We keep hearing from the same customers: small machine shops and training centres that buy from our catalogue and want to load lathes and presses without an integrator on site. They need a six-axis industrial robot arm, supplied on a low stand. It has to carry 10 kg, gripper included, and reach 1420 mm from the base axis to the wrist centre. Allow load moments of 22 N m about the fourth and fifth axes and 9.8 N m about the last. They want it to repeat within 0.1 mm. Speeds: at least 170°/s on the three main axes, 350°/s on the next two and 500°/s on the last. Travel: 300° at the base, 340° of forearm roll, 120° each way in wrist bend and 240° each way at the tool.

It has to work with what we already sell. Our cabinet gives 200 V three-phase servo power, and I'd like the average draw at or below 1 kW. The robot's foot takes four M16 on a 250 mm square, because many customers have pedestals for that. The tool face is a 64 mm pilot with eight M4 and a 4 mm dowel on a 55 mm circle. Two 6 mm air hoses and a sensor cable must get to the gripper without hanging round the wrist, where they catch on fixtures. The stand may cover 350 x 420 mm of floor and must lift the foot at least 70 mm out of the swarf. Arm and stand together stay under 170 kg. Expect oil mist.

Work to ISO 10218-1. The arm mustn't drop its load when the power fails. If the base axis ever runs past its end, I want a cheap spare part to take the damage. We plan on 3,000 a year and a build cost of about €9,000 without the cabinet. Processes and suppliers are up to you.

**Design reasoning**

**What each axis has to hold**

1. *Reach.* The shoulder sits 150 mm ahead of the base axis and 450 mm up. The upper arm is 600 mm, then 200 mm up and 640 mm along the forearm: 150 + 600 + √(200² + 640²) = 1420 mm.

2. *Worst pose.* This is the arm stretched level, with the load 22 N m / 98 N = 0.22 m beyond the wrist. With estimated link masses, J2 holds 9.81 × (10×0.30 + 25×0.65 + 9×1.02 + 4×1.27 + 10×1.49) = 475 N m. The same sum gives about 163 N m at J3. J4 holds 22 N m plus about 8 for the off-centre forearm.

| Axis | Holds, N m | Motor × ratio, N m before losses | Rated / peak, N m | Motor's top speed gives |
|---|---|---|---|---|
| J1 | – | 4.8 × 115.5 = 554 | 470 / 1200 | 234°/s |
| J2 | 475 | 4.8 × 126 = 605 | 510 / 1300 | 214°/s |
| J3 | 163 | 2.4 × 121 = 290 | 220 / 550 | 223°/s |
| J4 | 30 | 0.65 × 77.6 = 50 | 32 / 66 | 464°/s |
| J5 | 24 | 0.65 × 77.6 = 50 | 32 / 66 | 464°/s |
| J6 | 9.8 | 0.65 × 52.4 = 34 | 22 / 30 | 687°/s |

J2 has only 7% in hand when it holds full stretch, and the cables and hoses take part of that. Its peak torque does the accelerating.

**Keeping the middle of the arm free for hoses**

3. *Wrist motors in the forearm.* The usual alternative puts them behind the elbow and drives the wrist through concentric shafts. Those shafts would crowd the J4 axis, where two 6 mm hoses and a cable must pass. I put the J5 and J6 motors in a beam beside the axis. They cost J3 9.81 × (1.38×0.29 + 1.39×0.45) = 10 N m with the forearm level, about 5% of its rating. The axis then holds a pipe with a 40 mm bore.

4. *Hypoid gears at the wrist.* Hypoid pinions sit off their ring's axis, here 25 mm to one side and 17 mm to the other, so both drives fit side by side. Their ring gears, 100 and 70 mm across, nest on the J5 axis, with ratios of 40 and 9. Shims set these meshes. A 1:1 spur pair and a 12:36 bevel pair then turn a flange with a 42 mm bore.

5. *Hollow base drive.* A motor on the J1 axis would block the cables. Instead it stands 108 mm to the side and drives a hollow 33:1 cycloidal reducer through 32 and 112 teeth. Cables rise through a 54 mm bore and twist ±170° over 540 mm between ties.

**A one-sided arm that stays stiff**

6. *Single arm, not a fork.* A fork needs a second bearing in line at both J2 and J3. The cycloidal reducers have angular main bearings that carry the arm from one side. The price is twist, so the arm's shank has a closed cell under its cable channel.

7. *Low lost motion.* At 1270 mm from J2, 0.1 mm is only 0.3 minutes of arc. That is why J1 to J3 get cycloidal reducers.

8. *Joints that don't slip.* Ten M10 hold the J2 carrier: 10 × 35 kN × 0.12 × 0.04 m = 1680 N m by friction, above the 1300 peak. Two 8 mm dowels back them up.

**Stopping, and what breaks first**

9. *Brakes.* Every motor has a spring brake. J2's holds 12 × 126 = 1512 N m, three times the load. Those of J3 to J6 hold 484, 78, 78 and 52 N m, each over twice its load.

10. *J1 stop.* A soft steel pin, 18 mm across, stands in the base and meets a lug under the turret. With the arm stretched, links and load at 210°/s carry about ½ × 65 kg m² × (3.67 rad/s)² = 440 J, and in a runaway the spinning motor and gears add to that. The pin is meant to bend and absorb the blow, and is then replaced. At 235 N/mm², though, it takes only 18³/6 × 0.235 × 1.13 = 260 J: once it is bent by 65°, or 1.13 rad, the lug, 25 mm above the base, slides over it. It must be of stronger steel, or thicker, which costs a few degrees of J1's 340° and moves it outward, as a 20 mm spare would already rub on the reducer's case on its way in; its size, and the harder blow on lug and reducer, have to be worked out. J2 has two rubber-clad stops, and J3 has one at its front end.

**Stand and floor**

11. *Tilting.* J2 at peak torque, with the arm upright, also kicks the shoulder sideways with about 1.3 kN. At the floor that makes 1300 + 1300 × 0.53 = 2000 N m. Eight anchors hold the 312 x 372 mm floor plate, and the worst one sees about 2.1 kN. Four 40 x 50 mm tubes and a 20 mm top plate bring the stand to 80 mm.

**Making 3,000 a year for €9,000**

- *Base:* sand-cast iron, since it doesn't move.
- *Moving links:* A356-T6 castings. Iron would weigh 2.7 times as much and work against the 1 kW. Milling the turret from solid would start from a block of over 100 kg. Turret, upper arm, elbow and J6 housing are sand-cast on cores; forearm and wrist housing repay gravity dies.
- *Thin covers:* the forearm and wrist covers are pressure die-cast A380; the motor, J3 and rear covers are moulded ABS.
- *Sheet parts:* laser-cut and bent where needed. The cost aim rules out a press tool for each of so many different pieces.
- *Gears and shafts:* turned. Gears are then hobbed and case-hardened, and the shafts' seal tracks are hardened and ground.
- *Shared parts:* J1 and J2 use one motor type. J4, J5 and J6 share motor pinion, spur wheel and pinion holder, so each is made 9,000 times a year.

**Bought parts**

- six servo motors with brakes and absolute encoders
- three cycloidal reducers
- three hypoid pairs and one bevel pair, lapped
- crossed roller bearings for J4, J5 and J6; lip seals
- connectors, valve, hoses and hose swivels

**Cables and hoses**

- Wrist motor leads cross J4 in a slack coil, 680 mm long, round the pipe.
- Tool hoses roll in swivels at the elbow, so they take none of the twist of J4 and J6.
- A smooth fabric sleeve guards the lines to the flange. I expect it to stand J5's 280° of bending better than corrugated conduit; that is to be tested.

**Assembly**

1. Weld and paint the stand. Fit stop pin, J1 reducer and cable tube to the base, and bolt it down.
2. Add centre gear, turret and J1 motor.
3. Bolt both reducers to the upper arm, hang it on the turret, then add the J2 motor.
4. Build elbow and forearm on the bench, hang them on the J3 reducer, and add its motor.
5. Fit the J6 motor, then the shimmed wrist, the J5 drive and the hand.
6. Lay the harness while the base is open at the rear. Close the covers, fill with grease and oil, and set the axes on their zero marks.

**Service**

- The connector panel unplugs outside its box on loops of about 300 mm.
- The motors of J2 to J4 come off once their covers or guard are removed. Each takes its brake along, so the tool must first come off and the forearm, its beam turned down, be slung from a hoist or propped, or the arm falls on the fitter. I make this the first step of each of these motor changes in the manual.
- The J6 motor is the awkward one: two of its screws lie behind the wrist, so the wrist comes off first.
- Taking off the J5 motor, or the wrist, parts the hand from J5's brake. For both, the manual starts with the tool taken off and the hand turned to hang down, or it can swing onto the fitter.

**Check against the brief**

Not yet in the model below: the stronger J1 pin, J6 transfer gears with less play, wider bends for the elbow loop's sleeve and the sensor cable, and gaskets for the connector and junction boxes. These, J3's safety-rated limit in the cabinet and the J2 and J4 sums on weighed parts hold up its release.

| Target | Verdict |
|---|---|
| 10 kg, 1420 mm | reach met; 10 kg not shown, with under 7% in hand at J2 on estimated masses. Links and cables must be weighed, and the arm lightened or J2's drive enlarged if they need over 510 N m; load test to follow |
| 22 / 22 / 9.8 N m | J5 and J6 met, J4 not shown: on estimated masses 30 / 24 / 9.8 held against 32 / 32 / 22 rated, so J4's margin is thin. If the weighed forearm exceeds it, its beam must be lightened |
| 0.1 mm repeatability | not shown: J6's play alone can exceed it; to be tested once that is reduced |
| Speeds | met: 210, 190, 210, 400, 400, 600°/s against 170, 350 and 500 asked; J6 falls to 554 when J5 runs flat out against it |
| Travel | met: 340° (a few less with a thicker J1 pin), 380°, ±140°, ±270° for 300°, 340°, ±120°, ±240° |
| 200 V | met: all six motors are wound for it |
| 1 kW average | to be tested |
| Foot and tool face | met: four M16 on a 250 mm square; 64 mm pilot, eight M4 and a 4 mm dowel on 55 mm |
| Hoses clear of the wrist | partly met: they run through the hollow wrist in one sleeve, but it always bows out, furthest when J5 bends, and a loop remains beside the elbow. Question to the buyer: do the customers' fixtures leave room for that bow? |
| Floor area, lift | met: 312 x 372 mm of 350 x 420, 80 mm for 70 |
| Under 170 kg | met by estimate: 152 kg |
| Oil mist | lip seals, a forearm gasket and sealed plugs fitted; the connector and junction boxes still need gaskets; to be tested |
| ISO 10218-1 | to be assessed with the cabinet |
| Load held without power | met for the arm by the brakes' rating; to be tested. The compressor stops too, so the gripper must hold by a spring and open on the hose that the valve feeds only with current, or it lets go; the manual allows no other kind |
| Cheap spare at the J1 stop | missed with the 18 mm pin: the lug rides over it after 260 J of the 440; the blow is to be tested on the new pin |
| 3,000 a year, €9,000 | not costed; shared drive parts, common motors and laser-cut sheet serve it. Suppliers' prices and capacity have to be asked |

**Trade-offs, and what they leave open**

- The wrist sleeve flexes tightly and is a wear part. The sleeve of the elbow loop and the sensor cable at its gland also bend tighter than I like; both need a wider bend.
- The slim J5 bearing sees an estimated 8.7 kN in an emergency stop against 13.6 kN static. The supplier must confirm that rating.
- The J6 transfer gears need 0.1 mm of backlash, which is 0.1 / 20.5 / 3 rad, about 6 minutes of arc at the flange. With the load 9.8 / 98 = 0.1 m off the axis that is 0.16 mm, too much wherever its weight doesn't keep the teeth on one flank. The gears must be matched more closely, or one of them split and sprung.
- J3 backward, J4, J5 and J6 are limited by the controller alone. J3 also needs a safety-rated limit in the cabinet, or a runaway forearm folds back unchecked. Question to the buyer: can the cabinet give it one?
- The reducers' pilot bores have 0.03 mm of play and must be gauged one by one.

design.py (build123d, millimetres) builds the pieces and their assembly, and ends with product, the parts list, where each made piece names the folder of its shop programs. Part 1 of 5:

FILE: design.py
"""Six-axis hollow-wrist robot arm, 10 kg, 1420 mm reach, on its riser."""
import math
from collections import defaultdict, namedtuple
from contextlib import contextmanager
from functools import cache

from build123d import *


# ---------------------------------------------------------------- skeleton
RISER_H = 80
SHOULDER = (150, 450)  # J2 ahead of J1 and above the mounting face
UPPER_ARM = 600
ELBOW_RISE = 200
FOREARM = 640
WRIST = 100
HEADING = -90  # the base's front looks toward -y
POSE = {"J1": 81, "J2": -17, "J3": 22, "J4": 85, "J5": 90, "J6": 0}
# J3 counts from the upper arm: forward to its buffer, and backward until the forearm has turned 265 degrees from level with J2 fully back.
# J5 and J6 have the ranges that hold with the tool's lines led through the wrist.
TRAVEL = {"J1": (-170, 170), "J2": (-90, 160), "J3": (-175, 68), "J4": (-190, 190), "J5": (-140, 140), "J6": (-270, 270)}

FLOOR = Location()
BASE = Pos(0, 0, RISER_H) * Rot(0, 0, HEADING)
TURRET = BASE * Rot(0, 0, POSE["J1"])
ARM = TURRET * Pos(SHOULDER[0], 0, SHOULDER[1]) * Rot(0, POSE["J2"], 0)
ELBOW = ARM * Pos(0, 0, UPPER_ARM) * Rot(0, POSE["J3"], 0)
FORE = ELBOW * Pos(0, 0, ELBOW_RISE) * Rot(POSE["J4"], 0, 0)
TILT = FORE * Pos(FOREARM, 0, 0) * Rot(0, POSE["J5"], 0)
FLANGE = TILT * Rot(POSE["J6"], 0, 0)

# ---------------------------------------------------------------- shop standards
STOCK = 2.5  # on cast faces that are machined
DRAFT = 1.5
LEAD_IN = 0.5
RING_LEAD_IN, RING_LEAD_ANGLE = 1.5, 30  # of a bore that takes an O-ring; the slimmest chamfer mill gives 30 degrees
PITCH = {3: 0.5, 4: 0.7, 5: 0.8, 6: 1, 8: 1.25, 10: 1.5, 12: 1.75, 16: 2}
CLEAR = {3: 3.4, 4: 4.5, 5: 5.5, 6: 6.6, 8: 9, 10: 11, 12: 13.5, 16: 18}
CAP_HEAD = {3: (5.5, 2.5), 4: (7, 3), 5: (8.5, 4), 6: (10, 5), 8: (13, 6), 10: (16, 8), 12: (18, 10), 16: (24, 14)}  # ISO 4762: head, key
BUTTON_HEAD = {3: (5.7, 1.65, 2), 4: (7.6, 2.2, 2.5), 5: (9.5, 2.75, 3), 6: (10.5, 3.3, 4)}  # ISO 7380: head, height, key
KEY = {8: (2, 0.8), 10: (3, 1.2), 16: (5, 2), 22: (6, 2.5), 50: (3, 1.2)}  # DIN 6885 by shaft: width, height over the shaft; the hollow 50 takes two small ones
CLINCH = {3: (4.2, 6.3, 1.5), 5: (6.4, 8.7, 2)}  # self-clinching nuts: hole, body, height
BACKLASH = 0.06
SEAT_GRIP, PILOT_PLAY = 0.012, 0.03  # a ball bearing's seat is so much under size; a reducer's pilot so much under its bore (H6/h6)
BOND_GAP = 0.04  # in round seats that take retaining compound
JOURNAL, NIP = 0.006, 0.1  # a journal is so much over size (k5); a clamp stands so far off its seat, and bears on the bearing's ring alone
FACE_CORD, FACE_DEEP, FACE_WIDE = 1.5, 1.2, 2.1  # O-rings in flat joints: 20% squeeze, 70% fill
K_FACTOR = 0.38
STOP_D, STOP_SUNK, STOP_PROUD, STOP_HEAD_SEAT = 22, 7, 28, 19  # an end stop: a steel sleeve in a bored socket, an M10 screw through it, rubber round it
MARK_WIDE, MARK_DEEP = 2, 2  # a pair of these slots lines up at the zero of each axis
CENTRE = (0, 0)
ON_END = (Align.CENTER, Align.CENTER, Align.MIN)

# Machined features. A face is (the way it looks, its level); places on it are the other two coordinates, in x, y, z order.
Faced = namedtuple("Faced", "name face outline")
Pocket = namedtuple("Pocket", "name face outline height cutter")  # the face is its floor
Slot = namedtuple("Slot", "name face start end")
Channel = namedtuple("Channel", "name face at inner outer depth")  # a ring-shaped groove in a face
Flats = namedtuple("Flats", "name face outline depth")  # on a shaft's end
Bore = namedtuple("Bore", "name face at steps cored sealed", defaults=[0, False])  # steps: (diameter, depth)
Drilled = namedtuple("Drilled", "name face spots d depth counterbore countersink reamed", defaults=[None, 0, False])
Spotfaced = namedtuple("Spotfaced", "name face spots d height")  # the face is its floor
Tapped = namedtuple("Tapped", "name face spots m depth fine", defaults=[None])
Turned = namedtuple("Turned", "outside inside", defaults=[()])  # steps along z: (diameter, from, to)
Teeth = namedtuple("Teeth", "module count start end backlash", defaults=[BACKLASH])
Panel = namedtuple("Panel", "outline holes taps windows flanges", defaults=[(), (), (), ()])
Fold = namedtuple("Fold", "start end angle panel")  # on an anticlockwise edge; the panel's x points outward
Sheet = namedtuple("Sheet", "t plane panel")


def polar(r, angle, about=CENTRE):
    return about[0] + r * math.cos(math.radians(angle)), about[1] + r * math.sin(math.radians(angle))


def circle_of(count, r, first=0, about=CENTRE):
    return [polar(r, first + k * 360 / count, about) for k in range(count)]


def grid(first, second):
    return [(a, b) for a in first for b in second]


def oblong(a0, b0, a1, b1, r=0):
    return [(a0, b0, r), (a1, b0, r), (a1, b1, r), (a0, b1, r)]


def square(side, r=0, about=CENTRE):
    return oblong(about[0] - side / 2, about[1] - side / 2, about[0] + side / 2, about[1] + side / 2, r)


def hexagon(flats):
    return circle_of(6, flats / math.sqrt(3))


def both_sides(half):
    """An outline from its half on the negative side of the second coordinate."""
    return half + [(a, -b, *r) for a, b, *r in reversed(half) if b]


def outward(face):
    return Vector(*[int(face[0][0] + "1") * (axis == face[0][1]) for axis in "XYZ"])


def sunk(face, by):
    return face[0], face[1] - by * int(face[0][0] + "1")


def spot(face, at=CENTRE, sink=0):
    place = list(at[:2])
    place.insert("XYZ".index(face[0][1]), face[1])
    return Vector(*place) - outward(face) * sink


def on(face, at=CENTRE, sink=0):
    """A place on a face, with z pointing out of it."""
    return Plane(spot(face, at, sink), (0, 1, 0) if face[0][1] == "X" else (1, 0, 0), outward(face)).location


def into(face, at=CENTRE, sink=0):
    return on(face, at, sink) * Rot(180, 0, 0)


def level(axis, height):
    return {"X": Plane.YZ.offset(height), "Y": Plane.XZ.offset(-height), "Z": Plane.XY.offset(height)}[axis]


def corners(outline):
    """Each corner of an outline with its radius and the directions in and out."""
    points = [Vector(*p[:2]) for p in outline]
    for k, p in enumerate(points):
        yield p, (*outline[k], 0)[2], (p - points[k - 1]).normalized(), (points[(k + 1) % len(points)] - p).normalized()


def profile(outline):
    """A sketch face from corners (a, b) or (a, b, radius)."""
    ends, edges = [], []
    for p, r, before, after in corners(outline):
        half = math.acos(max(-1, min(1, before.dot(after)))) / 2
        ends.append((p - before * r * math.tan(half), p + after * r * math.tan(half)))
        middle = p + (after - before).normalized() * r * (1 / math.cos(half) - 1) if r else None
        edges.append([Edge.make_three_point_arc(ends[-1][0], middle, ends[-1][1])] if r else [])
    for k, (_, leave) in enumerate(ends):
        reach = ends[(k + 1) % len(ends)][0]
        edges[k] += [Edge.make_line(leave, reach)] if (reach - leave).length > 1e-6 else []
    return Face(Wire(sum(edges, [])))


def inset(outline, by):
    """The outline moved inward all round."""
    hand = math.copysign(1, sum(a[0] * b[1] - a[1] * b[0] for a, b in zip(outline, outline[1:] + outline[:1])))
    moved = []
    for p, r, before, after in corners(outline):
        q = p + Vector(0, 0, hand).cross(before + after) * by / (1 + before.dot(after))
        moved.append((q.X, q.Y, r and max(r - by * math.copysign(1, hand * before.cross(after).Z), 0.6)))
    return moved


def prism(axis, outline, start, end):
    return Solid.extrude(level(axis, start) * profile(outline), outward(("+" + axis,)) * (end - start))


def lofted(axis, sections, ruled=True):
    return Solid.make_loft([(level(axis, height) * profile(outline)).outer_wire() for height, outline in sections], ruled)


def drafted(axis, outline, parting, *ends, draft=DRAFT, edge=0):
    """A body that has this outline at the parting and tapers to one end or two, with rounded end edges."""
    slope = math.tan(math.radians(draft))
    body = lofted(axis, [(h, inset(outline, abs(h - parting) * slope)) for h in sorted((parting, *ends))])
    rims = [e for e in body.edges() for h in ends if all(abs(getattr(e @ t, axis) - h) < 1e-4 for t in (0, 0.5, 1))]
    return body.fillet(edge, rims) if edge else body


def creases(body):
    """The edges at which two faces meet at an angle."""
    normals = defaultdict(list)
    for face in body.faces():
        for edge in face.edges():
            normals[edge].append(face.normal_at(edge @ 0.5))
    return [edge for edge, pair in normals.items() if pair[0].get_angle(pair[-1]) > 2]


def revolved(outline):
    return Solid.revolve(Plane.XZ * profile(outline), 360, Axis.Z)


def rod(d, start, end, at=CENTRE):
    return Solid.make_cylinder(d / 2, end - start, Plane((*at, start)))


def half_section(shape):
    """Radius and z round a turned piece, with a lead-in chamfer on each outside corner."""
    outside = [(d / 2, z) for d, *span in shape.outside for z in span]
    inside = [(d / 2, z) for d, *span in shape.inside for z in span] or [(0, outside[0][1]), (0, outside[-1][1])]
    plain, section = outside + inside[::-1], []
    for k, (p, _, before, after) in enumerate(corners(plain)):
        room = min(math.dist(plain[k], plain[k - 1]), math.dist(plain[k], plain[(k + 1) % len(plain)]))
        c = LEAD_IN if room >= 2 else 0.3
        broken = p.X > 0 and room >= 1 and before.cross(after).Z > 0.5
        section += [(q.X, q.Y) for q in ((p - before * c, p + after * c) if broken else (p,))]
    return section


def turned(shape):
    return revolved(half_section(shape))


def pitch_of(cut):
    return cut.fine or PITCH[cut.m]


def drill_depth(cut):
    return cut.depth + 3 * pitch_of(cut)


def mouth(bore):
    """Width and depth of a bore's chamfer."""
    return (RING_LEAD_IN * math.tan(math.radians(RING_LEAD_ANGLE)), RING_LEAD_IN) if bore.sealed else (LEAD_IN, LEAD_IN)


def cutter(cut):
    """What a machined feature takes away."""
    over, point = 2 * STOCK, math.tan(math.radians(20))
    if isinstance(cut, (Faced, Pocket)):
        height = cut.height if isinstance(cut, Pocket) else 2 * over
        return [Solid.extrude(level(cut.face[0][1], cut.face[1]) * profile(cut.outline), outward(cut.face) * height)]
    if isinstance(cut, Slot):
        r = MARK_WIDE / 2
        return [prism(cut.face[0][1], oblong(*[v - r for v in cut.start], *[v + r for v in cut.end], r), sunk(cut.face, MARK_DEEP)[1], sunk(cut.face, -1)[1])]
    if isinstance(cut, Channel):
        return [on(cut.face, cut.at) * (rod(cut.outer, -cut.depth, 0) - rod(cut.inner, -cut.depth, 0))]
    if isinstance(cut, Flats):
        return [on(cut.face) * (rod(4 * math.hypot(*cut.outline[0]), -cut.depth, 0) - prism("Z", cut.outline, -cut.depth, 0))]
    if isinstance(cut, Bore):
        wide, deep = mouth(cut)
        r, tops = cut.steps[0][0] / 2, [deep] + [depth for _, depth in cut.steps]
        section = [(r + wide, 0.1), (r + wide, 0)] + [(d / 2, -z) for (d, depth), top in zip(cut.steps, tops) for z in (top, depth)]
        return [on(cut.face, cut.at) * revolved([(0, 0.1), *section, (0, -tops[-1])])]
    if isinstance(cut, Spotfaced):
        return [on(cut.face, at) * rod(cut.d, 0, cut.height) for at in cut.spots]
    if isinstance(cut, Tapped):
        r, core, deep = cut.m / 2, (cut.m - pitch_of(cut)) / 2, drill_depth(cut)
        section = [(r, over), (r, -cut.depth), (core, -cut.depth), (core, -deep), (0, -deep - core * point)]
    else:
        r = cut.d / 2
        section = [(r, over), (r, -cut.depth), (0, -cut.depth - r * point)]
        if cut.counterbore:
            wide, deep = cut.counterbore
            section[:1] = [(wide / 2, over), (wide / 2, -deep), (r, -deep)]
        if cut.countersink:
            section[:1] = [(cut.countersink / 2, over), (cut.countersink / 2, 0), (r, r - cut.countersink / 2)]
    hole = revolved([(0, over), *section])
    return [on(cut.face, at) * hole for at in cut.spots]


def oil_ports(name, face, spots, height, depth=0, tapped=11):
    """Seat and thread for seal bolts, and the way on from there to the gears."""
    return [Spotfaced(name + " seat", face, spots, 18, height), Tapped(name, face, spots, 8, tapped), *[Drilled(name + " way", face, spots, 5, depth)] * bool(depth)]


def stop_seats(face, spots, depth):
    return [*[Bore("stop socket", face, at, [(STOP_D, STOP_SUNK)]) for at in spots], Tapped("stop screw", sunk(face, STOP_SUNK), spots, 10, depth)]


def machine(cuts, frame=FLOOR):
    """Cuts the features into the piece that is being built."""
    add([frame * tool for cut in cuts for tool in cutter(cut)], mode=Mode.SUBTRACT)


def toothed(teeth):
    """What the hob takes from a blank: 20 degree involutes, a tooth on +x."""
    m, pitch_r = teeth.module, teeth.module * teeth.count / 2
    base_r, root_r, tip_r = pitch_r * math.cos(math.radians(20)), pitch_r - 1.25 * m, pitch_r + 1.15 * m

    def half_gap(r):
        involute = [math.tan(a) - a for a in (math.acos(min(base_r / r, 1)), math.radians(20))]
        return math.degrees((math.pi * m / 2 + teeth.backlash) / 2 / pitch_r + involute[0] - involute[1])

    foot_r, pitch, edges = max(base_r, root_r), 360 / teeth.count, []
    for gap in [(k + 0.5) * pitch for k in range(teeth.count)]:
        flanks = [[polar(r, gap + side * half_gap(r)) for r in (foot_r, pitch_r, tip_r)] for side in (-1, 1)]
        root = [polar(root_r, gap + side * half_gap(foot_r)) for side in (-1, 1)] if foot_r > root_r else []
        floor, crest = [flanks[0][0], *root, flanks[1][0]], (flanks[1][2], polar(tip_r, gap + pitch - half_gap(tip_r)))
        edges += [Edge.make_three_point_arc(*f) for f in flanks] + [Edge.make_line(a, b) for a, b in (*zip(floor, floor[1:]), crest)]
    ring = Face(Wire.make_circle(tip_r + m), [Wire(edges)])
    return Solid.extrude(Pos(0, 0, teeth.start) * ring, (0, 0, teeth.end - teeth.start))


def keyway_top(shaft):
    return shaft / 2 + KEY[shaft][1] + 0.2


def keyway(shaft, start, end):
    return prism("Z", oblong(0, -KEY[shaft][0] / 2, keyway_top(shaft), KEY[shaft][0] / 2), start, end)


def key_outline(shaft, start, end):
    return oblong(-KEY[shaft][0] / 2, start, KEY[shaft][0] / 2, end, KEY[shaft][0] / 2)


def key(shaft, start, end, square_ends=False):
    top, outline = shaft / 2 + KEY[shaft][1], key_outline(shaft, start, end)
    return prism("X", [p[:2] for p in outline] if square_ends else outline, top - KEY[shaft][0], top)


def unfolded(t, panel, place, flat=FLOOR, bend=None):
    """Each panel of a sheet piece: its place as bent and in the flat, and the bend that leads to it. Inside radius: one thickness."""
    yield panel, place, flat, bend
    for fold in panel.flanges:
        along = Vector(*fold.end) - Vector(*fold.start)
        edge = Plane(fold.start, along.cross(Vector(0, 0, 1)), (0, 0, 1)).location
        pivot = Pos(0, 0, 2 * t if fold.angle > 0 else -t)
        allowance = math.radians(abs(fold.angle)) * t * (1 + K_FACTOR)
        swung = place * edge * pivot * Rot(0, -fold.angle, 0) * pivot.inverse()
        yield from unfolded(t, fold.panel, swung, flat * edge * Pos(allowance, 0), (fold.angle, along.length, allowance, place * edge, pivot))


def folded(sheet):
    """The panels and bends of a sheet piece."""
    solids = []
    for panel, place, _, bend in unfolded(sheet.t, sheet.panel, sheet.plane.location):
        openings = [rod(d, -1, sheet.t + 1, at) for *at, d in (*panel.holes, *panel.taps)] + [prism("Z", w, -1, sheet.t + 1) for w in panel.windows]
        plate = prism("Z", panel.outline, 0, sheet.t)
        solids.append(place * (plate.cut(*openings) if openings else plate))
        if bend:
            angle, length, _, edge, pivot = bend
            section = Plane.YZ * profile(oblong(0, 0, length, sheet.t))
            solids.append(edge * Solid.revolve(section, abs(angle), Axis(pivot.position, (0, -angle, 0))))
    return solids


def flange_holes(sheet):
    return [place * Pos(x, y) for panel, place, _, bend in unfolded(sheet.t, sheet.panel, sheet.plane.location) if bend for x, y, _ in panel.holes]


def tab(start, end, angle, length, r=3, **features):
    """A plain flange with round corners."""
    width = math.dist(start, end)
    return Fold(start, end, angle, Panel([(0, 0), (length, 0, r), (length, width, r), (0, width)], **features))


def sized(spots, d):
    return [(*at, d) for at in spots]


# ---------------------------------------------------------------- motors and reducers
Motor = namedtuple("Motor", "side flange pilot spigot pcd screw shaft shoulder reach stator brake encoder")
LARGE = Motor(130, 12, 110, 5, 145, 8, 22, 10, 48, 118, 42, 40)  # J1, J2
MEDIUM = Motor(90, 9, 80, 3, 100, 6, 16, 8, 35, 86, 32, 26)  # J3
SMALL = Motor(60, 6, 50, 3, 70, 4, 8, 12, 22, 60, 20, 20)  # J4, J5, J6
J6_SHAFT = 12  # the J6 motor's shaft is so much longer, to reach through the forearm's bulkhead
SOCKET_PROUD, SOCKETS = 2, {LARGE: (34, -13, 13), MEDIUM: (38, -19, 6)}  # behind the flange, then power and encoder across

# z runs from the face that the case is bolted to, toward the upper arm
Reducer = namedtuple("Reducer", "case length pilot carrier output face case_r case_screw bolts carrier_screw grip dowels motor wall")
J2_BOLTS = [polar(40, angle) for angle in range(30, 360, 30) if angle != 210]  # the grease ways take the other two places
J2_REDUCER = Reducer(160, 44, 124, 114, 130, 55, 71, 6, J2_BOLTS, 10, 47, circle_of(2, 53, 105), LARGE, 37)
J3_REDUCER = Reducer(124, 46, 96, 86, 100, 56, 55, 5, circle_of(9, 31), 8, 45, [polar(41, angle) for angle in (20, 180)], MEDIUM, 24)
CASE_SCREWS, PILOT_LENGTH, DOWEL_PLAY = 12, 8, 0.02


def motor_holes(motor, about=CENTRE):
    return circle_of(4, motor.pcd / 2, 45, about)


def case_screws(unit, about=CENTRE):
    return circle_of(CASE_SCREWS, unit.case_r, 0, about)


def case_dowels(unit, about=CENTRE):
    return circle_of(2, unit.case_r, 180 / CASE_SCREWS, about)


def dowel_slots(spots, d, start, end):
    """Where a pilot or a first dowel centres a part, further dowels only clock it and carry torque, in slots that are 0.6 longer along the radius."""
    r = (d + DOWEL_PLAY) / 2
    return [Pos(x, y) * Rot(0, 0, math.degrees(math.atan2(y, x))) * prism("Z", oblong(-r - 0.3, -r, r + 0.3, r, r), start, end) for x, y in spots]


# ---------------------------------------------------------------- riser
FLOOR_T, TOP_T, FRAME = 10, 20, 300
TUBE_W, TUBE_H, TUBE_WALL, TUBE_R = 40, RISER_H - FLOOR_T - TOP_T, 3, 5
FOOT_BOLTS = grid((-125, 125), (-125, 125))  # the robot's mounting face: four M16 on a 250 square
TUBE_CUTS = [Drilled("vent", ("+Y", TUBE_W / 2), [CENTRE], 5, TUBE_WALL + 1)]
FLOOR_PLATE = Sheet(FLOOR_T, Plane.XY, Panel(oblong(-156, -186, 156, 186, 6), sized(grid((-105, -35, 35, 105), (-169, 169)), 13.5)))
TOP_PLATE = Sheet(TOP_T, Plane.XY, Panel(square(286, 4), [(0, 0, 170)], sized(FOOT_BOLTS, 16)))


def make_floor_plate():
    with BuildPart() as plate:
        add(folded(FLOOR_PLATE))
    return plate.part


def make_riser_plate():
    with BuildPart() as plate:
        add(folded(TOP_PLATE))
    return plate.part


@cache
def make_riser_tube():
    with BuildPart() as tube:
        with BuildSketch(Plane.YZ):
            RectangleRounded(TUBE_W, TUBE_H, TUBE_R)
            RectangleRounded(TUBE_W - 2 * TUBE_WALL, TUBE_H - 2 * TUBE_WALL, TUBE_R - TUBE_WALL, mode=Mode.SUBTRACT)
        extrude(amount=FRAME / 2, both=True)
        apex = (FRAME - TUBE_W) / 2
        add(prism("Z", [(0, apex), (-FRAME, apex - FRAME), (FRAME, apex - FRAME)], -TUBE_H, TUBE_H), mode=Mode.INTERSECT)
        machine(TUBE_CUTS)
    return tube.part


# ---------------------------------------------------------------- base (x is its front)
FOOT, FOOT_T, BASE_H, BASE_WALL, BASE_ROOF = 283, 18, 215, 7, 197
BASE_TOP, BASE_REAR, BASE_CEILING = ("+Z", BASE_H), ("-X", -136), ("-Z", BASE_ROOF)
BASE_SECTIONS = [(-STOCK, oblong(-137, -137, 140.5, 137, 102)), (BASE_H + STOCK, oblong(-116, -116, 134, 116, 88))]
J1_OUTPUT, J1_SEAT, BASE_HOLE = 176, 3, 80
J1_CARRIER_BOLTS = circle_of(9, 62.5)
J1_STOP, FOOT_RELIEF, HANGER_X, HANGER_T = (121, 0), 62, -100, 4
PIN_D, PIN_SUNK, PIN_PROUD, PIN_LEVER = 18, 36, 40, 25
HANGER_SCREWS = grid((HANGER_X,), (-18, -38))
HANGER_FOOT, HANGER_EDGE, SHELF_Z = ("-Z", BASE_ROOF - 1 - HANGER_T), -50, 10  # the harnesses are tied on a shelf just over the floor, so that J1 twists a long stretch of them
SHELF_X, SHELF_TIES, HANGER_WIDE = -65, {"Turret": -14, "Arm": 10}, 24
HANGER_DROP, HANGER_REACH = HANGER_FOOT[1] - SHELF_Z - 2 * HANGER_T, SHELF_X - HANGER_X
HARNESS_HANGER = Sheet(HANGER_T, level("Z", HANGER_FOOT[1]), Panel(
    [(HANGER_X - HANGER_WIDE / 2, HANGER_EDGE), (HANGER_X + HANGER_WIDE / 2, HANGER_EDGE), (HANGER_X + HANGER_WIDE / 2, -9, 4), (HANGER_X - HANGER_WIDE / 2, -9, 4)], sized(HANGER_SCREWS, CLEAR[5]),
    flanges=[Fold((HANGER_X - HANGER_WIDE / 2, HANGER_EDGE), (HANGER_X + HANGER_WIDE / 2, HANGER_EDGE), -90, Panel(
        [(0, 0), (20, 0, 20), (HANGER_DROP - 20, HANGER_REACH, 20), (HANGER_DROP, HANGER_REACH), (HANGER_DROP, HANGER_REACH + HANGER_WIDE), (60, HANGER_REACH + HANGER_WIDE, 20), (12, HANGER_WIDE, 8), (0, HANGER_WIDE)],
        flanges=[tab((HANGER_DROP, HANGER_REACH), (HANGER_DROP, HANGER_REACH + HANGER_WIDE), -90, 76,
                     holes=[(y + side - HANGER_EDGE, HANGER_WIDE / 2, 5) for y in SHELF_TIES.values() for side in (-7, 7)])]))]))
BOX_OUTLINE, BOX_DEPTH = oblong(-84, 72, 84, 204, 10), 56
BOX_SCREWS = grid((-75, 75), (81, 195))
BASE_CUTS = [
    Faced("mounting face", ("-Z", 0), square(FOOT + 10)),
    Drilled("foot holes", ("-Z", 0), FOOT_BOLTS, CLEAR[16], FOOT_T + 4),
    Spotfaced("carrier bolt seats", BASE_CEILING, J1_CARRIER_BOLTS, 20, 3),
    Faced("top face", BASE_TOP, square(FOOT + 10)),
    Bore("reducer seat", BASE_TOP, CENTRE, [(J1_OUTPUT, J1_SEAT)], BASE_HOLE),
    Drilled("carrier bolts", BASE_TOP, J1_CARRIER_BOLTS, CLEAR[10], 21),
    Spotfaced("washer seats", ("+Z", FOOT_T), FOOT_BOLTS, 32, 3),
    Bore("stop pin socket", BASE_TOP, J1_STOP, [(PIN_D, PIN_SUNK)]),
    Drilled("socket vent", sunk(BASE_TOP, PIN_SUNK), [J1_STOP], 6, 12),
    Slot("zero mark", BASE_TOP, (-115, 0), (-102, 0)),
    Tapped("hanger screws", BASE_TOP, HANGER_SCREWS, 5, 21),
]
BASE_TOOLING = [  # hold the casting on the mill
    Drilled("roof holes", BASE_TOP, circle_of(3, 76, 60), 6, 21), Drilled("foot holes", ("+Z", FOOT_T), grid((-133, 133), (-98, 98)), 6, 22)]
CONNECTOR_FACE = Faced("connector face", BASE_REAR, oblong(-100, 40, 100, 220))
EARTH_BAR_AT, EARTH_BAR_T, EARTH_WAYS, EARTH_TERMINAL = (0, 190.5), 10, range(-30, 31, 10), (50, 55)  # on the ground face, masked from paint: the bar inside the box, the terminal below it
EARTH_BAR_SCREWS = grid((-44, 44), EARTH_BAR_AT[1:])
CONNECTOR_TAPS = [Tapped("connector box screws and earth terminal", BASE_REAR, [*BOX_SCREWS, EARTH_TERMINAL], 5, 14), Tapped("earth bar screws", BASE_REAR, EARTH_BAR_SCREWS, 5, 16)]


@cache
def base_casting():
    with BuildPart() as casting:
        add(lofted("Z", BASE_SECTIONS))
        split(bisect_by=Plane.XY.offset(BASE_H - 4), keep=Keep.BOTTOM)
        add(drafted("Z", square(226, 113), BASE_H - 5, BASE_H + STOCK, draft=3))  # boss for the reducer
        add(drafted("Z", both_sides([(60, -80, 6), (116, -80, 6), (FOOT / 2, -50, 24)]), -STOCK, BASE_H + STOCK, draft=1.1))  # pad for the J1 stop, blended into the wall
        add([Rot(0, 0, 90 * k) * drafted("Z", oblong(FOOT_RELIEF, FOOT_RELIEF, FOOT / 2, FOOT / 2, 18), -STOCK, FOOT_T + 2, edge=3) for k in range(4)])
        pad = drafted("Z", oblong(-146, -90, -50, 90, 10), -STOCK, 208, draft=1.1, edge=3)
        add(pad & prism("X", square(500), BASE_REAR[1] - 0.4, 0))  # connector pad, with stock for grinding
    return casting.part


@cache
def base_room():
    with BuildPart() as room:
        add(lofted("Z", [(z, inset(outline, BASE_WALL)) for z, outline in BASE_SECTIONS]))
        add(drafted("Z", oblong(-127, -81, -50, 81, 24), -STOCK, BASE_H, draft=1.1))
        split(bisect_by=Plane.XY.offset(BASE_ROOF - 1), keep=Keep.BOTTOM)
        add(rod(40, BASE_H - PIN_SUNK - 9, BASE_H, J1_STOP), mode=Mode.SUBTRACT)  # boss for the J1 stop
        add([rod(BASE_HOLE, BASE_ROOF - 5, BASE_H + STOCK), prism("X", oblong(-64, 86, 64, 184, 14), -140, -118)])
    return room.part


def make_base():
    with BuildPart() as base:
        add(base_casting())
        add(base_room(), mode=Mode.SUBTRACT)
        machine([*BASE_TOOLING, *BASE_CUTS, CONNECTOR_FACE, *CONNECTOR_TAPS])
    return base.part


def make_harness_hanger():
    with BuildPart() as hanger:
        add(folded(HARNESS_HANGER))
    return hanger.part


PANEL_FACE = ("-X", BASE_REAR[1] - BOX_DEPTH)
BOX_ROOM = [(-64, 79, 6), (64, 79, 6), (77, 94, 6), (77, 182, 6), (64, 197, 6), (-64, 197, 6), (-77, 182, 6), (-77, 94, 6)]
BOX_CUTS = [
    Faced("base face", ("+X", BASE_REAR[1]), inset(BOX_OUTLINE, -5)),
    Faced("panel face", PANEL_FACE, inset(BOX_OUTLINE, -5)),
    Drilled("screw holes", PANEL_FACE, BOX_SCREWS, 6, BOX_DEPTH + 0.5),
]


def connector_box_casting():
    return drafted("X", BOX_OUTLINE, BASE_REAR[1] + STOCK, PANEL_FACE[1] - STOCK, draft=1)


def connector_box_room():
    return drafted("X", BOX_ROOM, BASE_REAR[1] + STOCK, PANEL_FACE[1] - STOCK, draft=1)


def make_connector_box():
    with BuildPart() as box:
        add(connector_box_casting())
        add(connector_box_room(), mode=Mode.SUBTRACT)
        machine(BOX_CUTS)
    return box.part


# ---------------------------------------------------------------- turret
TURRET_FOOT, DISC_TOP, APRON_FOOT = ("-Z", 275), 326, 266
J1_CASE, J1_PILOT, GEAR_ROOM_TOP = 222, 184, 311
J1_CASE_BOLTS = [polar(101, a) for a in (32, 48, 68, 163, 202, 255, 281, 297)]
J1_BOLT_SEAT, STOP_LUG_FOOT, STOP_LUG_WEB, STOP_LUG_ROOF = 311, 236, 19, BASE_H + PIN_PROUD + 3
J1_PINION_TEETH, CENTRE_TEETH = Teeth(1.5, 32, 32, 48), Teeth(1.5, 112, 0, 14)
J1_MOTOR_ANGLE = 118
J1_MOTOR = polar(CENTRE_TEETH.module * (J1_PINION_TEETH.count + CENTRE_TEETH.count) / 2, J1_MOTOR_ANGLE)
J1_MOTOR_FACE, HUMP_TOP, J1_SEAL_Z = ("+Z", 335), 358, 313
J2_CASE_FACE, J2_MOTOR_FACE, RIM_FACE = ("-Y", -25), ("+Y", 12), ("+Y", 26)
J2_BOLT_SINK = 18
WALL_CREST, J2_COLLAR_D, J2_COLLAR_END = 537, 180, -57
WALL = [(38, 279, 16), (170, 273, 30), (259, 385, 50), (259, 500, 50), (222, WALL_CREST, 50), (38, WALL_CREST, 90)]
WALL_RECESS = [(58, 352, 14), (204, 352, 20), (243, 394, 30), (243, 494, 30), (213, 524, 30), (58, 524, 56)]
BUFFER_PAD = [(30, 402, 22), (36, 310, 20), (150, 312, 26), (158, 400, 20), (70, 440, 20)]
BUFFER_SEAT, J2_BUFFERS = ("-Y", -36), [polar(110, a, SHOULDER) for a in (214, 256)]
RIM_SCREWS = [(48, 372), (48, 450), (232, 516), (250.5, 450)]
TAIL_TOP, TAIL_EYE, WALL_TOP, WALL_EYE = ("+Z", 328), (-135, 32), ("+Z", 552), (SHOULDER[0], 2)
SIDE_PAD, SIDE_BOLTS, SIDE_HOLE = ("-Y", -132), grid((-58, 46), (290,)), (-33, 279)
TAIL_REAR, FLANK = -147, SIDE_PAD[1] - 1.5
TURRET_PLAN = [(-120, 62, 70), (-131, 0, 70), (-114, -62, 70), (-83, -98, 22), (-79, FLANK, 12), (66, FLANK, 12), (80, -101, 34), (112, -62, 70),
               (133, 0, 70), (122, 62, 70), (88, 110, 70), (30, 134, 70), (-80, 112, 40)]
TURRET_ROWS = [(TURRET_FOOT[1] - STOCK, 7), (284, 0), (316, 1.5), (DISC_TOP + 3, 11)]  # height, and how far the plan is drawn in there
TURRET_CROWN = [(-140, 250), (-140, 302), (-112, DISC_TOP - 1.4, 26), (0, DISC_TOP + 1), (150, DISC_TOP - 2.2), (150, 250)]
BUTTRESS_ROWS = [(STOP_LUG_ROOF + 1, 18, -114), (272, 23, -114), (286, 38, -110), (304, 63, -100)]  # height, half the width, and the front
LUG_FACE, LUG_SCREWS = ("-X", -94), [(-3, 372), (5, 396)]
RIB_X, RIB_TOP = -70, ("+Z", 338)
RIB_SCREWS = grid((RIB_X,), (-38, -58))
J1_PORTS = [(("+Z", 323), [polar(79, 58)]), (("+Y", 160), [(J1_MOTOR[0], 321)])]
TURRET_CUTS = [
    Pocket("reducer face", TURRET_FOOT, square(225, 112.5), TURRET_FOOT[1] - APRON_FOOT + 3, 20),
    Bore("reducer pilot", TURRET_FOOT, CENTRE, [(J1_PILOT, 7)], 170, sealed=True),
    Slot("zero mark", ("-Z", STOP_LUG_FOOT), (-148, 0), (-133, 0)),
    Bore("seal seat", ("-Z", GEAR_ROOM_TOP), CENTRE, [(72, J1_SEAL_Z + 8 - GEAR_ROOM_TOP), (66, HUMP_TOP + 1 - GEAR_ROOM_TOP)], 60),
    Pocket("J1 motor face", J1_MOTOR_FACE, oblong(-124, 22, 21, 176, 10.5), 26, 20),
    Bore("J1 motor seat", J1_MOTOR_FACE, J1_MOTOR, [(LARGE.pilot, 6), (60, 50)]),
    Tapped("J1 motor screws", J1_MOTOR_FACE, motor_holes(LARGE, J1_MOTOR), 8, 16),
    Drilled("case bolts", ("+Z", 340), J1_CASE_BOLTS, CLEAR[8], 66, (15, 340 - J1_BOLT_SEAT)),
    Pocket("tail pad", TAIL_TOP, oblong(-156, -78, -113, 22, 8.5), 16, 16),
    Spotfaced("tail eye seat", TAIL_TOP, [TAIL_EYE], 22, 14),
    Tapped("tail holes", TAIL_TOP, [TAIL_EYE, (-128, 8), (-128, -36)], 8, 15),
    Pocket("bracket rib", RIB_TOP, oblong(RIB_X - 18, -90, RIB_X + 16, -22, 8.5), 8, 16),
    Tapped("bracket screws", RIB_TOP, RIB_SCREWS, 5, 11),
    Pocket("eye pad", WALL_TOP, square(54, 7, WALL_EYE), 2 * STOCK, 10),
    Tapped("eye bolt", WALL_TOP, [WALL_EYE], 8, 15),
    Pocket("J2 reducer face", J2_CASE_FACE, square(J2_REDUCER.case + 3, J2_REDUCER.case / 2 + 1.5, SHOULDER), J2_CASE_FACE[1] - J2_COLLAR_END + 1, 20),
    Bore("J2 reducer pilot", J2_CASE_FACE, SHOULDER, [(J2_REDUCER.pilot, PILOT_LENGTH + 2)], 96, sealed=True),
    Drilled("J2 case dowels", J2_CASE_FACE, case_dowels(J2_REDUCER, SHOULDER), 6, 10, reamed=True),
    Spotfaced("buffer seats", BUFFER_SEAT, J2_BUFFERS, 32, 4),
    *stop_seats(BUFFER_SEAT, J2_BUFFERS, 22),
    Tapped("fixture hole", sunk(BUFFER_SEAT, -STOCK), [(57, 408)], 6, 12),
    Pocket("rim", RIM_FACE, oblong(35.5, 331, 274, 568, 10.5), 2 * STOCK, 20),
    Pocket("J2 motor face", J2_MOTOR_FACE, square(142, 20, SHOULDER), 15, 20),
    Bore("J2 motor seat", J2_MOTOR_FACE, SHOULDER, [(LARGE.pilot, 7)], 96),
    Spotfaced("J2 case screw seats", sunk(J2_MOTOR_FACE, J2_BOLT_SINK), case_screws(J2_REDUCER, SHOULDER), 12.5, RIM_FACE[1] + STOCK - J2_MOTOR_FACE[1] + J2_BOLT_SINK),
    Drilled("J2 case screws", sunk(J2_MOTOR_FACE, J2_BOLT_SINK), case_screws(J2_REDUCER, SHOULDER), CLEAR[6], J2_REDUCER.wall - J2_BOLT_SINK + 1),
    Tapped("J2 motor screws", J2_MOTOR_FACE, motor_holes(LARGE, SHOULDER), 8, 16),
    Tapped("cover plate screws", RIM_FACE, RIM_SCREWS, 5, 12),
    Spotfaced("transport bolt seats", SIDE_PAD, SIDE_BOLTS, 24, 6),
    Tapped("transport bolts", SIDE_PAD, SIDE_BOLTS, 10, 19),
    Spotfaced("equipment hole seat", SIDE_PAD, [SIDE_HOLE], 15, 8),
    Tapped("equipment hole", SIDE_PAD, [SIDE_HOLE], 8, 12),
    Pocket("cable box seat", LUG_FACE, oblong(-30, 354, 30, 420, 8.5), 2 * STOCK, 16),
    Tapped("cable box screws", LUG_FACE, LUG_SCREWS, 5, 16),
    *oil_ports("grease inlet", *J1_PORTS[0], 8), *oil_ports("grease outlet", *J1_PORTS[1], 5, 38),
]
TURRET_TOOLING = [Drilled("tooling holes", ("+Z", DISC_TOP), [(46, 110), (76, 94), (106, 54), (-68, -92), (28, -112)], 6, 56)]


@cache
def turret_casting():
    with BuildPart() as casting:
        add(lofted("Z", [(z, inset(TURRET_PLAN, by)) for z, by in TURRET_ROWS]))
        add(prism("X", TURRET_CROWN, -160, 160), mode=Mode.INTERSECT)
        apron = drafted("Y", [(-79, 306, 8), (-79, 276, 8), (-56, APRON_FOOT - 2.6, 14), (-8, APRON_FOOT - 2.6, 14), (14, 273, 20), (66, 273, 8), (66, 306, 8)], 0, FLANK - 0.5, draft=1.1, edge=3)
        add(apron & prism("Z", oblong(-90, -140, 90, -96), 250, 320))  # carries the transport bolts
        add(drafted("Y", WALL, 0, -23, draft=10, edge=9))
        add(drafted("Y", WALL, 0, RIM_FACE[1] + STOCK))
        add(drafted("Y", WALL_RECESS, 30, J2_MOTOR_FACE[1] + STOCK, draft=5, edge=3), mode=Mode.SUBTRACT)
        add(drafted("Y", square(J2_COLLAR_D, J2_COLLAR_D / 2, SHOULDER), 0, J2_COLLAR_END, 8, draft=2.5, edge=3))  # collar round the J2 reducer
        add(drafted("Y", BUFFER_PAD, 0, BUFFER_SEAT[1] - STOCK, 8, draft=8, edge=5))
        cove = prism("X", [(-30, 310), (-30, 356), (-37.5, 356), (-39, DISC_TOP - 0.5, 24), (-72, DISC_TOP - 2.5), (-72, 310)], 40, 125)
        add(cove & revolved([(0, 312), (118, 312), (116, 324, 10), (84, 360), (0, 360)]))  # cove between wall and disc
        pad = drafted("Y", [(-119, 341, 5), (-119, 312, 12), (-86, 277, 14), (-14, 277, 14), (19, 312, 12), (19, 341, 5)], 0, 163, draft=1.1)
        add(pad & prism("X", [(-5, 270), (128, 270), (162, 312, 8), (162, 350), (-5, 350)], -130, 30))  # J1 motor pad
        hump = revolved([(0, 315), (104, 315), (104, 321), (66, 329, 24), (57, HUMP_TOP - 3, 9), (0, HUMP_TOP + 0.5)])
        add(hump & prism("Y", square(240, 0, (0, 330)), -120, 25))  # round the cable tube
        add(drafted("Y", oblong(TAIL_REAR - 1, 298, -110, TAIL_TOP[1] + 4, 7), 0, -68, 70, draft=1.1, edge=5))  # tail pad
        add(lofted("Z", [(z, both_sides([(TAIL_REAR - 0.5, 0), (TAIL_REAR + half / 30, -half, 7), (front, -half, 7), (front + half / 30, 0)])) for z, half, front in BUTTRESS_ROWS]))  # flares from the stop lug into the tail pad
        add(drafted("Y", [(TAIL_REAR, STOP_LUG_FOOT, 4), (-135, STOP_LUG_FOOT, 4), (-135, STOP_LUG_ROOF, 3), (-113.5, STOP_LUG_ROOF, 4), (-113.5, 310, 4), (TAIL_REAR, 310, 4)], 0, -19, 19, edge=3))  # J1 stop lug
        add(drafted("Y", oblong(-142, BASE_H + PIN_LEVER, -114, STOP_LUG_ROOF + 9, 3), 0, -STOP_LUG_WEB / 2, STOP_LUG_WEB / 2))  # its web meets the buffer
        add(drafted("Y", oblong(LUG_FACE[1] - STOCK, 315, -81, 406, 4), 0, -13, 14, edge=2))  # post for the cable box
        add(drafted("Y", oblong(RIB_X - 15, 312, RIB_X + 12, RIB_TOP[1] + 4, 5), 0, -72, edge=2))
        add(drafted("Y", oblong(WALL_EYE[0] - 20, 528, WALL_EYE[0] + 20, WALL_TOP[1] + STOCK, 9), 0, -15, 19, edge=5))  # pad for the lifting eye
    return casting.part


def turret_rooms():
    return [drafted("Z", square(179, 89.5), 270, GEAR_ROOM_TOP, edge=3) + rod(60, 300, HUMP_TOP + 4),
            on(J2_CASE_FACE, SHOULDER) * (rod(100, -J2_REDUCER.wall - 5, 5) + rod(J2_REDUCER.case - 2, STOCK, J2_CASE_FACE[1] - J2_COLLAR_END + 3)),
            drafted("Z", oblong(110.5, -12, 162, 15, 8), 270, 332, edge=4)]  # the last lightens the foot of the wall, and at J1 zero gives room to change the stop pin


def make_turret():
    with BuildPart() as turret:
        add(turret_casting())
        add(turret_rooms(), mode=Mode.SUBTRACT)
        machine(TURRET_TOOLING + TURRET_CUTS)
    return turret.part


# ---------------------------------------------------------------- turret covers
COVER_WALL, COVER_TOP, COVER_FRONT, COVER_REAR, COVER_FOOT, COVER_DRAFT, COVER_EDGE = 3, 561, 260, -146, 338, 6, 20
COVER_SIDE = [(-126, COVER_FOOT), (212, COVER_FOOT, 48), (COVER_FRONT, 392, 48), (COVER_FRONT, 504, 48), (227, WALL_CREST, 48), (88, WALL_CREST, 40), (34, COVER_TOP, 50),
              (-78, COVER_TOP, 50), (COVER_REAR, 520, 56), (COVER_REAR, 436, 200)]
COVER_DEPTH, HUMP_SPREAD = 214, 34  # the hump over the J1 motor grows longer away from the rim
COVER_FAR_SIDE = [(x + HUMP_SPREAD * (k in (5, 6)), z, r) for k, (x, z, r) in enumerate(inset(COVER_SIDE, COVER_DEPTH * math.tan(math.radians(COVER_DRAFT))))]
COVER_PLAN = [(-170, 0), (285, 0), (285, 166), (192, 224, 60), (-50, 224, 70), (-170, 76)]
WING_FOLD, WING_ANGLE, PLATE_T, PLATE_GAP = ((-64, COVER_TOP - COVER_WALL - 1), (-111, COVER_FOOT)), 36, 2, 1
BOX_TAB_SCREW, WINDOW_TIE, ARCH_TIE = (19.5, 490), 464, (-42, 484)
PLATE_PLANE, PLATE_EDGE = level("Y", RIM_FACE[1] + PLATE_T), inset(COVER_SIDE, COVER_WALL + PLATE_GAP)
WING = list(unfolded(PLATE_T, Panel([], flanges=[Fold(*WING_FOLD, -WING_ANGLE, Panel([]))]), PLATE_PLANE.location))[1][1]


def cover_creases(place, wall):
    """For each corner of the cover's side: where it meets the outer face of the panel at that place, the way it runs, and its radius."""
    for (x, z, r), (x1, z1, _) in zip(inset(COVER_SIDE, wall), inset(COVER_FAR_SIDE, wall)):
        near, far = ((place.inverse() * Pos(*at)).position for at in ((x, RIM_FACE[1], z), (x1, RIM_FACE[1] + COVER_DEPTH, z1)))
        yield near + (far - near) * (PLATE_T - near.Z) / (far - near).Z, far - near, r


def cover_tab(place, side, start, width, length=22):
    """A tab that lies against that side of the cover, and the notch in the panel's edge that it is bent from."""
    (corner, inward, _), (following, _, _) = list(cover_creases(place, COVER_WALL))[side:side + 2]
    along = (following - corner).normalized()
    out = along.cross(Vector(0, 0, 1))
    angle = math.atan2(-inward.Z, inward.dot(out))
    setback = 2 * PLATE_T * math.tan(angle / 2)
    ends = [tuple(corner + along * (start + s) - out * by)[:2] for s, by in ((-3, PLATE_GAP), (-2, setback), (0, setback), (width, setback), (width + 2, setback), (width + 3, PLATE_GAP))]
    return tab(*ends[2:4], -math.degrees(angle), length, holes=[(length - 8, width / 2, CLINCH[5][0])]), ends[:2] + ends[4:]


COVER_TABS, TAB_NOTCHES = zip(*[cover_tab(PLATE_PLANE.location, *sizes) for sizes in ((2, 23, 22), (4, 92, 24, 58), (5, 24, 20), (6, 31, 24))], cover_tab(WING, 7, 22, 24))
WING_EDGE = [(p.X, p.Y, r) for p, _, r in cover_creases(WING, COVER_WALL + PLATE_GAP)]
COVER_PLATE = Sheet(PLATE_T, PLATE_PLANE, Panel(
    [WING_FOLD[1], (-74, COVER_FOOT, 3), (-74, 360), (36, 360), (36, 343), (210, 343, 44), PLATE_EDGE[2], *TAB_NOTCHES[0], *PLATE_EDGE[3:5], *TAB_NOTCHES[1],
     PLATE_EDGE[5], *TAB_NOTCHES[2], PLATE_EDGE[6], *TAB_NOTCHES[3], WING_FOLD[0]],
    sized(RIM_SCREWS, CLEAR[5]) + [(*BOX_TAB_SCREW, CLEAR[5]), (33, WINDOW_TIE, 5)] + sized(circle_of(2, 7, 90, ARCH_TIE), 5),
    windows=[inset(WALL_RECESS, 3), oblong(-12, 398, 27, 480, 12)],
    flanges=[*COVER_TABS[:4], Fold(*WING_FOLD, -WING_ANGLE, Panel(
        [(0, 0), (*WING_EDGE[7][:2], 40), *TAB_NOTCHES[4], *WING_EDGE[8:], (WING_EDGE[0][0], math.dist(*WING_FOLD), 3), (0, math.dist(*WING_FOLD))], flanges=COVER_TABS[4:]))]))
COVER_NUTS = flange_holes(COVER_PLATE)
COVER_SCREWS = [place * Pos(0, 0, COVER_PLATE.t + COVER_WALL + 0.04) for place in COVER_NUTS]
CABLE_BOX_Y = -38
CABLE_BOX = Sheet(1.5, Plane((LUG_FACE[1] - 1.5, 0, 0), (0, 1, 0), (1, 0, 0)), Panel(
    [(CABLE_BOX_Y + 3, 360, 3), (25, 360, 3), (25, 446), (CABLE_BOX_Y + 3, 446)], sized(LUG_SCREWS, CLEAR[5]),
    flanges=[Fold((CABLE_BOX_Y + 3, 446), (CABLE_BOX_Y + 3, 432), 90, Panel(
        [(0, 14), (0, -2), (22, -56), (123, -56), (123, 83, 3), (64, 83, 3), (64, 48, 5), (44, 14, 5)],
        flanges=[tab((23, -56), (122, -56), 90, 58, flanges=[tab((58, 74), (58, 96), 90, 20, holes=[(12, 15, CLINCH[5][0])])]), tab((0, -2), (22, -56), 90, 60)]))]))

CABLE_BRACKET = Sheet(5, level("Z", RIB_TOP[1]), Panel(oblong(RIB_X - 12, -128, RIB_X + 12, -28, 5), sized(RIB_SCREWS, CLEAR[5])))


@cache
def motor_cover_body(wall=0):
    """The cover's outside, or with a wall the room in it."""
    with BuildPart() as body:
        add(lofted("Y", [(RIM_FACE[1], inset(COVER_SIDE, wall)), (RIM_FACE[1] + COVER_DEPTH, inset(COVER_FAR_SIDE, wall))]))
        add(prism("Z", inset(COVER_PLAN, wall), 300, 600), mode=Mode.INTERSECT)
        fillet([e for e in creases(body.part) if e.bounding_box().min.Y > RIM_FACE[1] + 1], COVER_EDGE - wall)
    return body.part


def motor_cover_gaps():
    return [WING * prism("Z", oblong(-20, -60, 140, 300), PLATE_T, 120), drafted("Y", oblong(-140, 320, 24, 361), 20, 166)]


def make_motor_cover():
    with BuildPart() as cover:
        add(motor_cover_body())
        add([motor_cover_body(COVER_WALL), *motor_cover_gaps()], mode=Mode.SUBTRACT)
        with Locations(*COVER_SCREWS):
            Cylinder(CLEAR[5] / 2, 4 * COVER_WALL, mode=Mode.SUBTRACT)
    return cover.part


def make_cover_plate():
    with BuildPart() as plate:
        add(folded(COVER_PLATE))
    return plate.part


def make_cable_box():
    with BuildPart() as box:
        add(folded(CABLE_BOX))
    return box.part


def make_cable_bracket():
    with BuildPart() as bracket:
        add(folded(CABLE_BRACKET))
    return bracket.part


# ---------------------------------------------------------------- upper arm
ARM_INNER, ARM_WEB, ARM_OUTER, ARM_BOW = ("+Y", -72), -76, ("-Y", -138), 15
ARM_PARTING, ARM_DRAFT, ARM_LUG, MARK_PAD, J3_AXIS = -82, 11, -42, ("-X", -83), (0, UPPER_ARM)
ARM_OUTLINE = [(-82, -82, 82), (82, -82, 82), (82, 20, 160), (67, 150, 300), (67, UPPER_ARM + 67, 67), (-67, UPPER_ARM + 67, 67), (-67, 580, 100), (-37, 465, 200), (-37, 185, 200), (-82, 25, 120)]
CHANNEL = [(-58, -42, 26), (27, -52, 22), (30, 40, 80), (47, 120, 80), (47, 566, 14), (-36, 572, 14), (-17, 470, 100), (-17, 170, 100), (-58, 50, 60)]
CHANNEL_FLOOR = [(-145, -70), (-134, -62), (-109, -33, 30), (-109, 62, 40), (-98, 90, 40), (-98, 124, 20), (-120, 160, 20), (-120, 452, 20), (-98, 494, 20), (-98, 522, 20), (-105, 540, 20), (-105, 660), (-145, 660)]
CELL_SIDE, CELL_WALL = [(-83, 126, 4), (-92, 126, 4), (-114, 162, 14), (-114, 450, 14), (-95, 486, 4), (-83, 486, 4)], 7  # the closed cell under the channel
PLATE_SCREWS = grid((ARM_BOW - 29, ARM_BOW + 29), (170, 498))
WEB_HOLES = grid((ARM_BOW,), (175, 305, 435))
ARM_PLUGS = [(("-Y", -108), (-34, -20)), (("-Y", -135), (47, 4)), (("-Y", -130), J3_AXIS)]
CARRIER_SEAT = ("+Y", -80)
ARM_CUTS = [
    Faced("plate face", ARM_OUTER, oblong(-90, -90, 90, UPPER_ARM + 75)),
    Pocket("zero mark pad", ("-Y", ARM_PARTING + 1), oblong(MARK_PAD[1] - 22, -28, MARK_PAD[1], 28, 8.5), 22, 16),
    Tapped("plate screws", ARM_OUTER, PLATE_SCREWS, 6, 14),
    *[Spotfaced("plug seat", face, [at], 22, 5) for face, at in ARM_PLUGS],
    *[Tapped("grease plug", face, [at], 8, 11) for face, at in ARM_PLUGS],
    *[Drilled("grease way", face, [at], 5, CARRIER_SEAT[1] + 1 - face[1]) for face, at in ARM_PLUGS],
    Pocket("J2 boss", ARM_INNER, square(166, 83), 2 * STOCK, 20),
    Pocket("J3 boss", ARM_INNER, square(146, 73, J3_AXIS), 2 * STOCK, 20),
    Bore("J2 carrier seat", ARM_INNER, CENTRE, [(J2_REDUCER.output, 8)], sealed=True),
    Bore("J3 carrier seat", ARM_INNER, J3_AXIS, [(J3_REDUCER.output, 8)], sealed=True),
    Tapped("J2 carrier bolts", CARRIER_SEAT, J2_REDUCER.bolts, 10, 20.5),
    Tapped("J3 carrier bolts", CARRIER_SEAT, [(x, UPPER_ARM + z) for x, z in J3_REDUCER.bolts], 8, 17),
    Drilled("carrier dowels", CARRIER_SEAT, J2_REDUCER.dowels + [(x, UPPER_ARM + z) for x, z in J3_REDUCER.dowels], 8, 13, reamed=True),
    Slot("J2 zero mark", ("+Y", ARM_WEB), (-85, 0), (-78, 0)),
    Slot("J3 zero mark", ("+Y", ARM_WEB), (0, UPPER_ARM + 63), (0, UPPER_ARM + 69)),
]
ARM_TOOLING = [Drilled("tooling holes", ("+Y", ARM_WEB), grid((ARM_BOW,), (204, 270, 340, 406)), 6, 47)]
TIE_ROWS = (120, 155, 222, 453, 500)
CABLE_PLATE = Sheet(2, level("Y", ARM_OUTER[1]), Panel(
    [(-30, 104, 4), (44, 96, 4), (53, 165, 20), (53, 500, 20), (43, 537, 4), (-28, 524, 4), (-23, 495, 20), (-23, 165, 20)],
    sized(PLATE_SCREWS, CLEAR[6]) + sized(grid((ARM_BOW - 29, ARM_BOW + 29), (191, 481)), 7) + sized(grid((ARM_BOW - 17, ARM_BOW + 17), TIE_ROWS), 5)
    + sized([(-20, 113), (-11, 112), (28, 108), (37, 107), (-19, 517), (35, 527)], 3)))


@cache
def upper_arm_casting():
    with BuildPart() as casting:
        add(drafted("Y", ARM_OUTLINE, ARM_PARTING, ARM_OUTER[1] - 1.5, draft=ARM_DRAFT, edge=7))
        add(drafted("Y", ARM_OUTLINE, ARM_PARTING, ARM_WEB, draft=10, edge=4))
        add(drafted("Y", oblong(MARK_PAD[1] - STOCK, -17, -68, 17, 3), ARM_PARTING, ARM_PARTING - 18))
        for boss in (square(152, 76), square(122, 61, J3_AXIS)):
            add(drafted("Y", boss, ARM_WEB - 1, ARM_INNER[1] + STOCK, draft=10))
        add(drafted("Y", [(-45, 83, 3), (0, 96, 80), (45, 83, 3), (45, 104, 5), (24, 116, 20), (-24, 116, 20), (-45, 104, 5)], ARM_WEB - 1, ARM_LUG, edge=1.5))  # lug that meets the J2 buffers
    return casting.part


@cache
def upper_arm_rooms():
    with BuildPart() as channel:
        add(drafted("Y", CHANNEL, ARM_OUTER[1] - 1.5, ARM_WEB - 5))
        add(on(("-Y", -105), J3_AXIS) * revolved([(9, 0, 3), (50, 0, 4), (46, 17, 4), (9, 17, 3)]))  # hollow of the upper boss, round the grease way
        add(prism("X", CHANNEL_FLOOR, -90, 90), mode=Mode.INTERSECT)
        for x, z in PLATE_SCREWS:
            add(drafted("Y", square(19, 8, (x + math.copysign(2, x), z)), ARM_WEB - 5, ARM_OUTER[1] - 3), mode=Mode.SUBTRACT)
    with BuildPart() as cell:
        add(drafted("Y", inset(ARM_OUTLINE, CELL_WALL), ARM_PARTING, ARM_OUTER[1], draft=ARM_DRAFT))
        add(prism("X", CELL_SIDE, -90, 90), mode=Mode.INTERSECT)
        add([on(("-Y", ARM_WEB), at) * rod(30, 0, 15) for at in WEB_HOLES])
    return [channel.part, cell.part]


def upper_arm_dish():
    return on(ARM_OUTER, J3_AXIS) * revolved([(0, -6), (38, -6, 12), (50, 2), (0, 2)])


def make_upper_arm():
    with BuildPart() as arm:
        add(upper_arm_casting())
        add(upper_arm_rooms(), mode=Mode.SUBTRACT)
        add(upper_arm_dish(), mode=Mode.SUBTRACT)
        machine(ARM_TOOLING + ARM_CUTS)
    return arm.part


def make_cable_plate():
    with BuildPart() as plate:
        add(folded(CABLE_PLATE))
    return plate.part


# ---------------------------------------------------------------- elbow housing
J3_MOUTH, J3_CASE_FACE, J3_MOTOR_FACE, J3_BOLT_SINK = ("-Y", -70), ("-Y", -24), ("+Y", 0), 8
J4_AXIS, HEAD_REAR, HEAD_FRONT = (0, ELBOW_RISE), ("-X", 88), ("+X", 200)
SEAL_PLATE_X, J4_BEARING_X, J4_SEAL_X = 109, 150, 188
SEAL_PLATE_SEAT, SEAL_PLATE_GRIP = 148, 0.14  # press fit H8/s7
PASSAGE, PIPE_D, GROMMET_HOLE, J4_CLAMP_R, SEAL_PLATE_RIM = 40, 42, 48, 66, 115
DECK, DECK_END, SKIRT, CEILING, BACK_FLAT = ("+Z", 82), ("-X", -83), ("-Z", 32), ("-Z", 79), ("-X", -68)
J4_PINION, J4_MOTOR, J4_HOLDER_FACE = (130, 24), (115, 4), ("-Z", 105)
HOLDER_D, HOLDER_LENGTH, HOLDER_ROOM, HOLDER_SCREW_R = 29, 32, 40, 17
GEAR_PLATE_OUTLINE = both_sides([(83, -34, 3), (98, -52, 6), (160, -52, 6), (174, -36, 6)])
GEAR_PLATE_SCREWS, GEAR_PLATE_DOWELS = grid((102, 159), (-46, 46)), [(118, -45.5), (113, 45.5)]
REAR_COVER_SCREWS = [(y, ELBOW_RISE + z) for y, z in grid((-31, 31), (-78, 78)) + grid((-74, 74), (-33, 33))]
DECK_SCREWS, BACK_SCREWS, GUARD_SCREWS = grid((-60, 50), (-26, 45)), grid((-46,), (-26, 0, 26)), grid((112, 152), (63,))
BAND_SIDE, J3_BUFFER, BAND_SCREWS = ("-Y", -67), (88, 53), grid((140, 156), (52,))
OIL_PLUG = (("+Y", 79), (132, ELBOW_RISE + 17))
J3_OUTLET, J4_DRAIN, ANGLE_SCREWS = (("-Z", -66), [(14, -11)]), (156, -18), grid((-22, -4), (-66.5,))
LEAD_BOSS, WRIST_LEAD_HOLE, GLAND_THREAD, LEAD_BUNDLE = ("-Y", -73), (100, ELBOW_RISE - 52), 15, 8
NOSE_SEATS, NOSE_HOLES = ("+X", 191), circle_of(8, 66, 22.5, J4_AXIS)


def holder_screws(about=CENTRE):
    return circle_of(4, HOLDER_SCREW_R, 45, about)


def octagon(wide, high, flat):
    """The head's section, with a slight ridge along the parting."""
    half = [(0, -high - 0.8), (flat, -high, 6), (wide, -flat, 6), (wide, flat, 6), (flat, high, 6), (0, high + 0.8)]
    return [(y, ELBOW_RISE + z, *r) for y, z, *r in half + [(-y, z, *r) for y, z, *r in half[-2:0:-1]]]


def band(rear, front, wide, corner):
    return both_sides([(rear - 1, 0), (rear, corner - wide, 6), (rear + corner, -wide, 8), (front - corner, -wide, 8), (front, corner - wide, 6), (front + 1, 0)])


HEAD = octagon(80, 86, 36)
ELBOW_CUTS = [
    Pocket("J3 mouth", J3_MOUTH, oblong(-84, -84, 84, 92, 20), 2 * STOCK, 20),
    Bore("J3 reducer seat", J3_MOUTH, CENTRE, [(J3_REDUCER.case + 1, J3_REDUCER.length)], 70),
    Bore("J3 reducer pilot", J3_CASE_FACE, CENTRE, [(J3_REDUCER.pilot, PILOT_LENGTH + 1)], 70, sealed=True),
    Drilled("J3 case screws", J3_CASE_FACE, case_screws(J3_REDUCER), CLEAR[5], J3_REDUCER.wall - J3_BOLT_SINK + 1),
    Drilled("J3 case dowels", J3_CASE_FACE, case_dowels(J3_REDUCER), 6, 10, reamed=True),
    Tapped("fixture holes", J3_MOUTH, grid((-42, 32, 62), (71,)), 6, 10),
    Slot("J3 zero mark", J3_MOUTH, (0, 66), (0, 80)),
    Pocket("bracket seat", BAND_SIDE, oblong(70, 28, 186, 86, 10.5), 4, 20),
    *stop_seats(BAND_SIDE, [J3_BUFFER], 22),
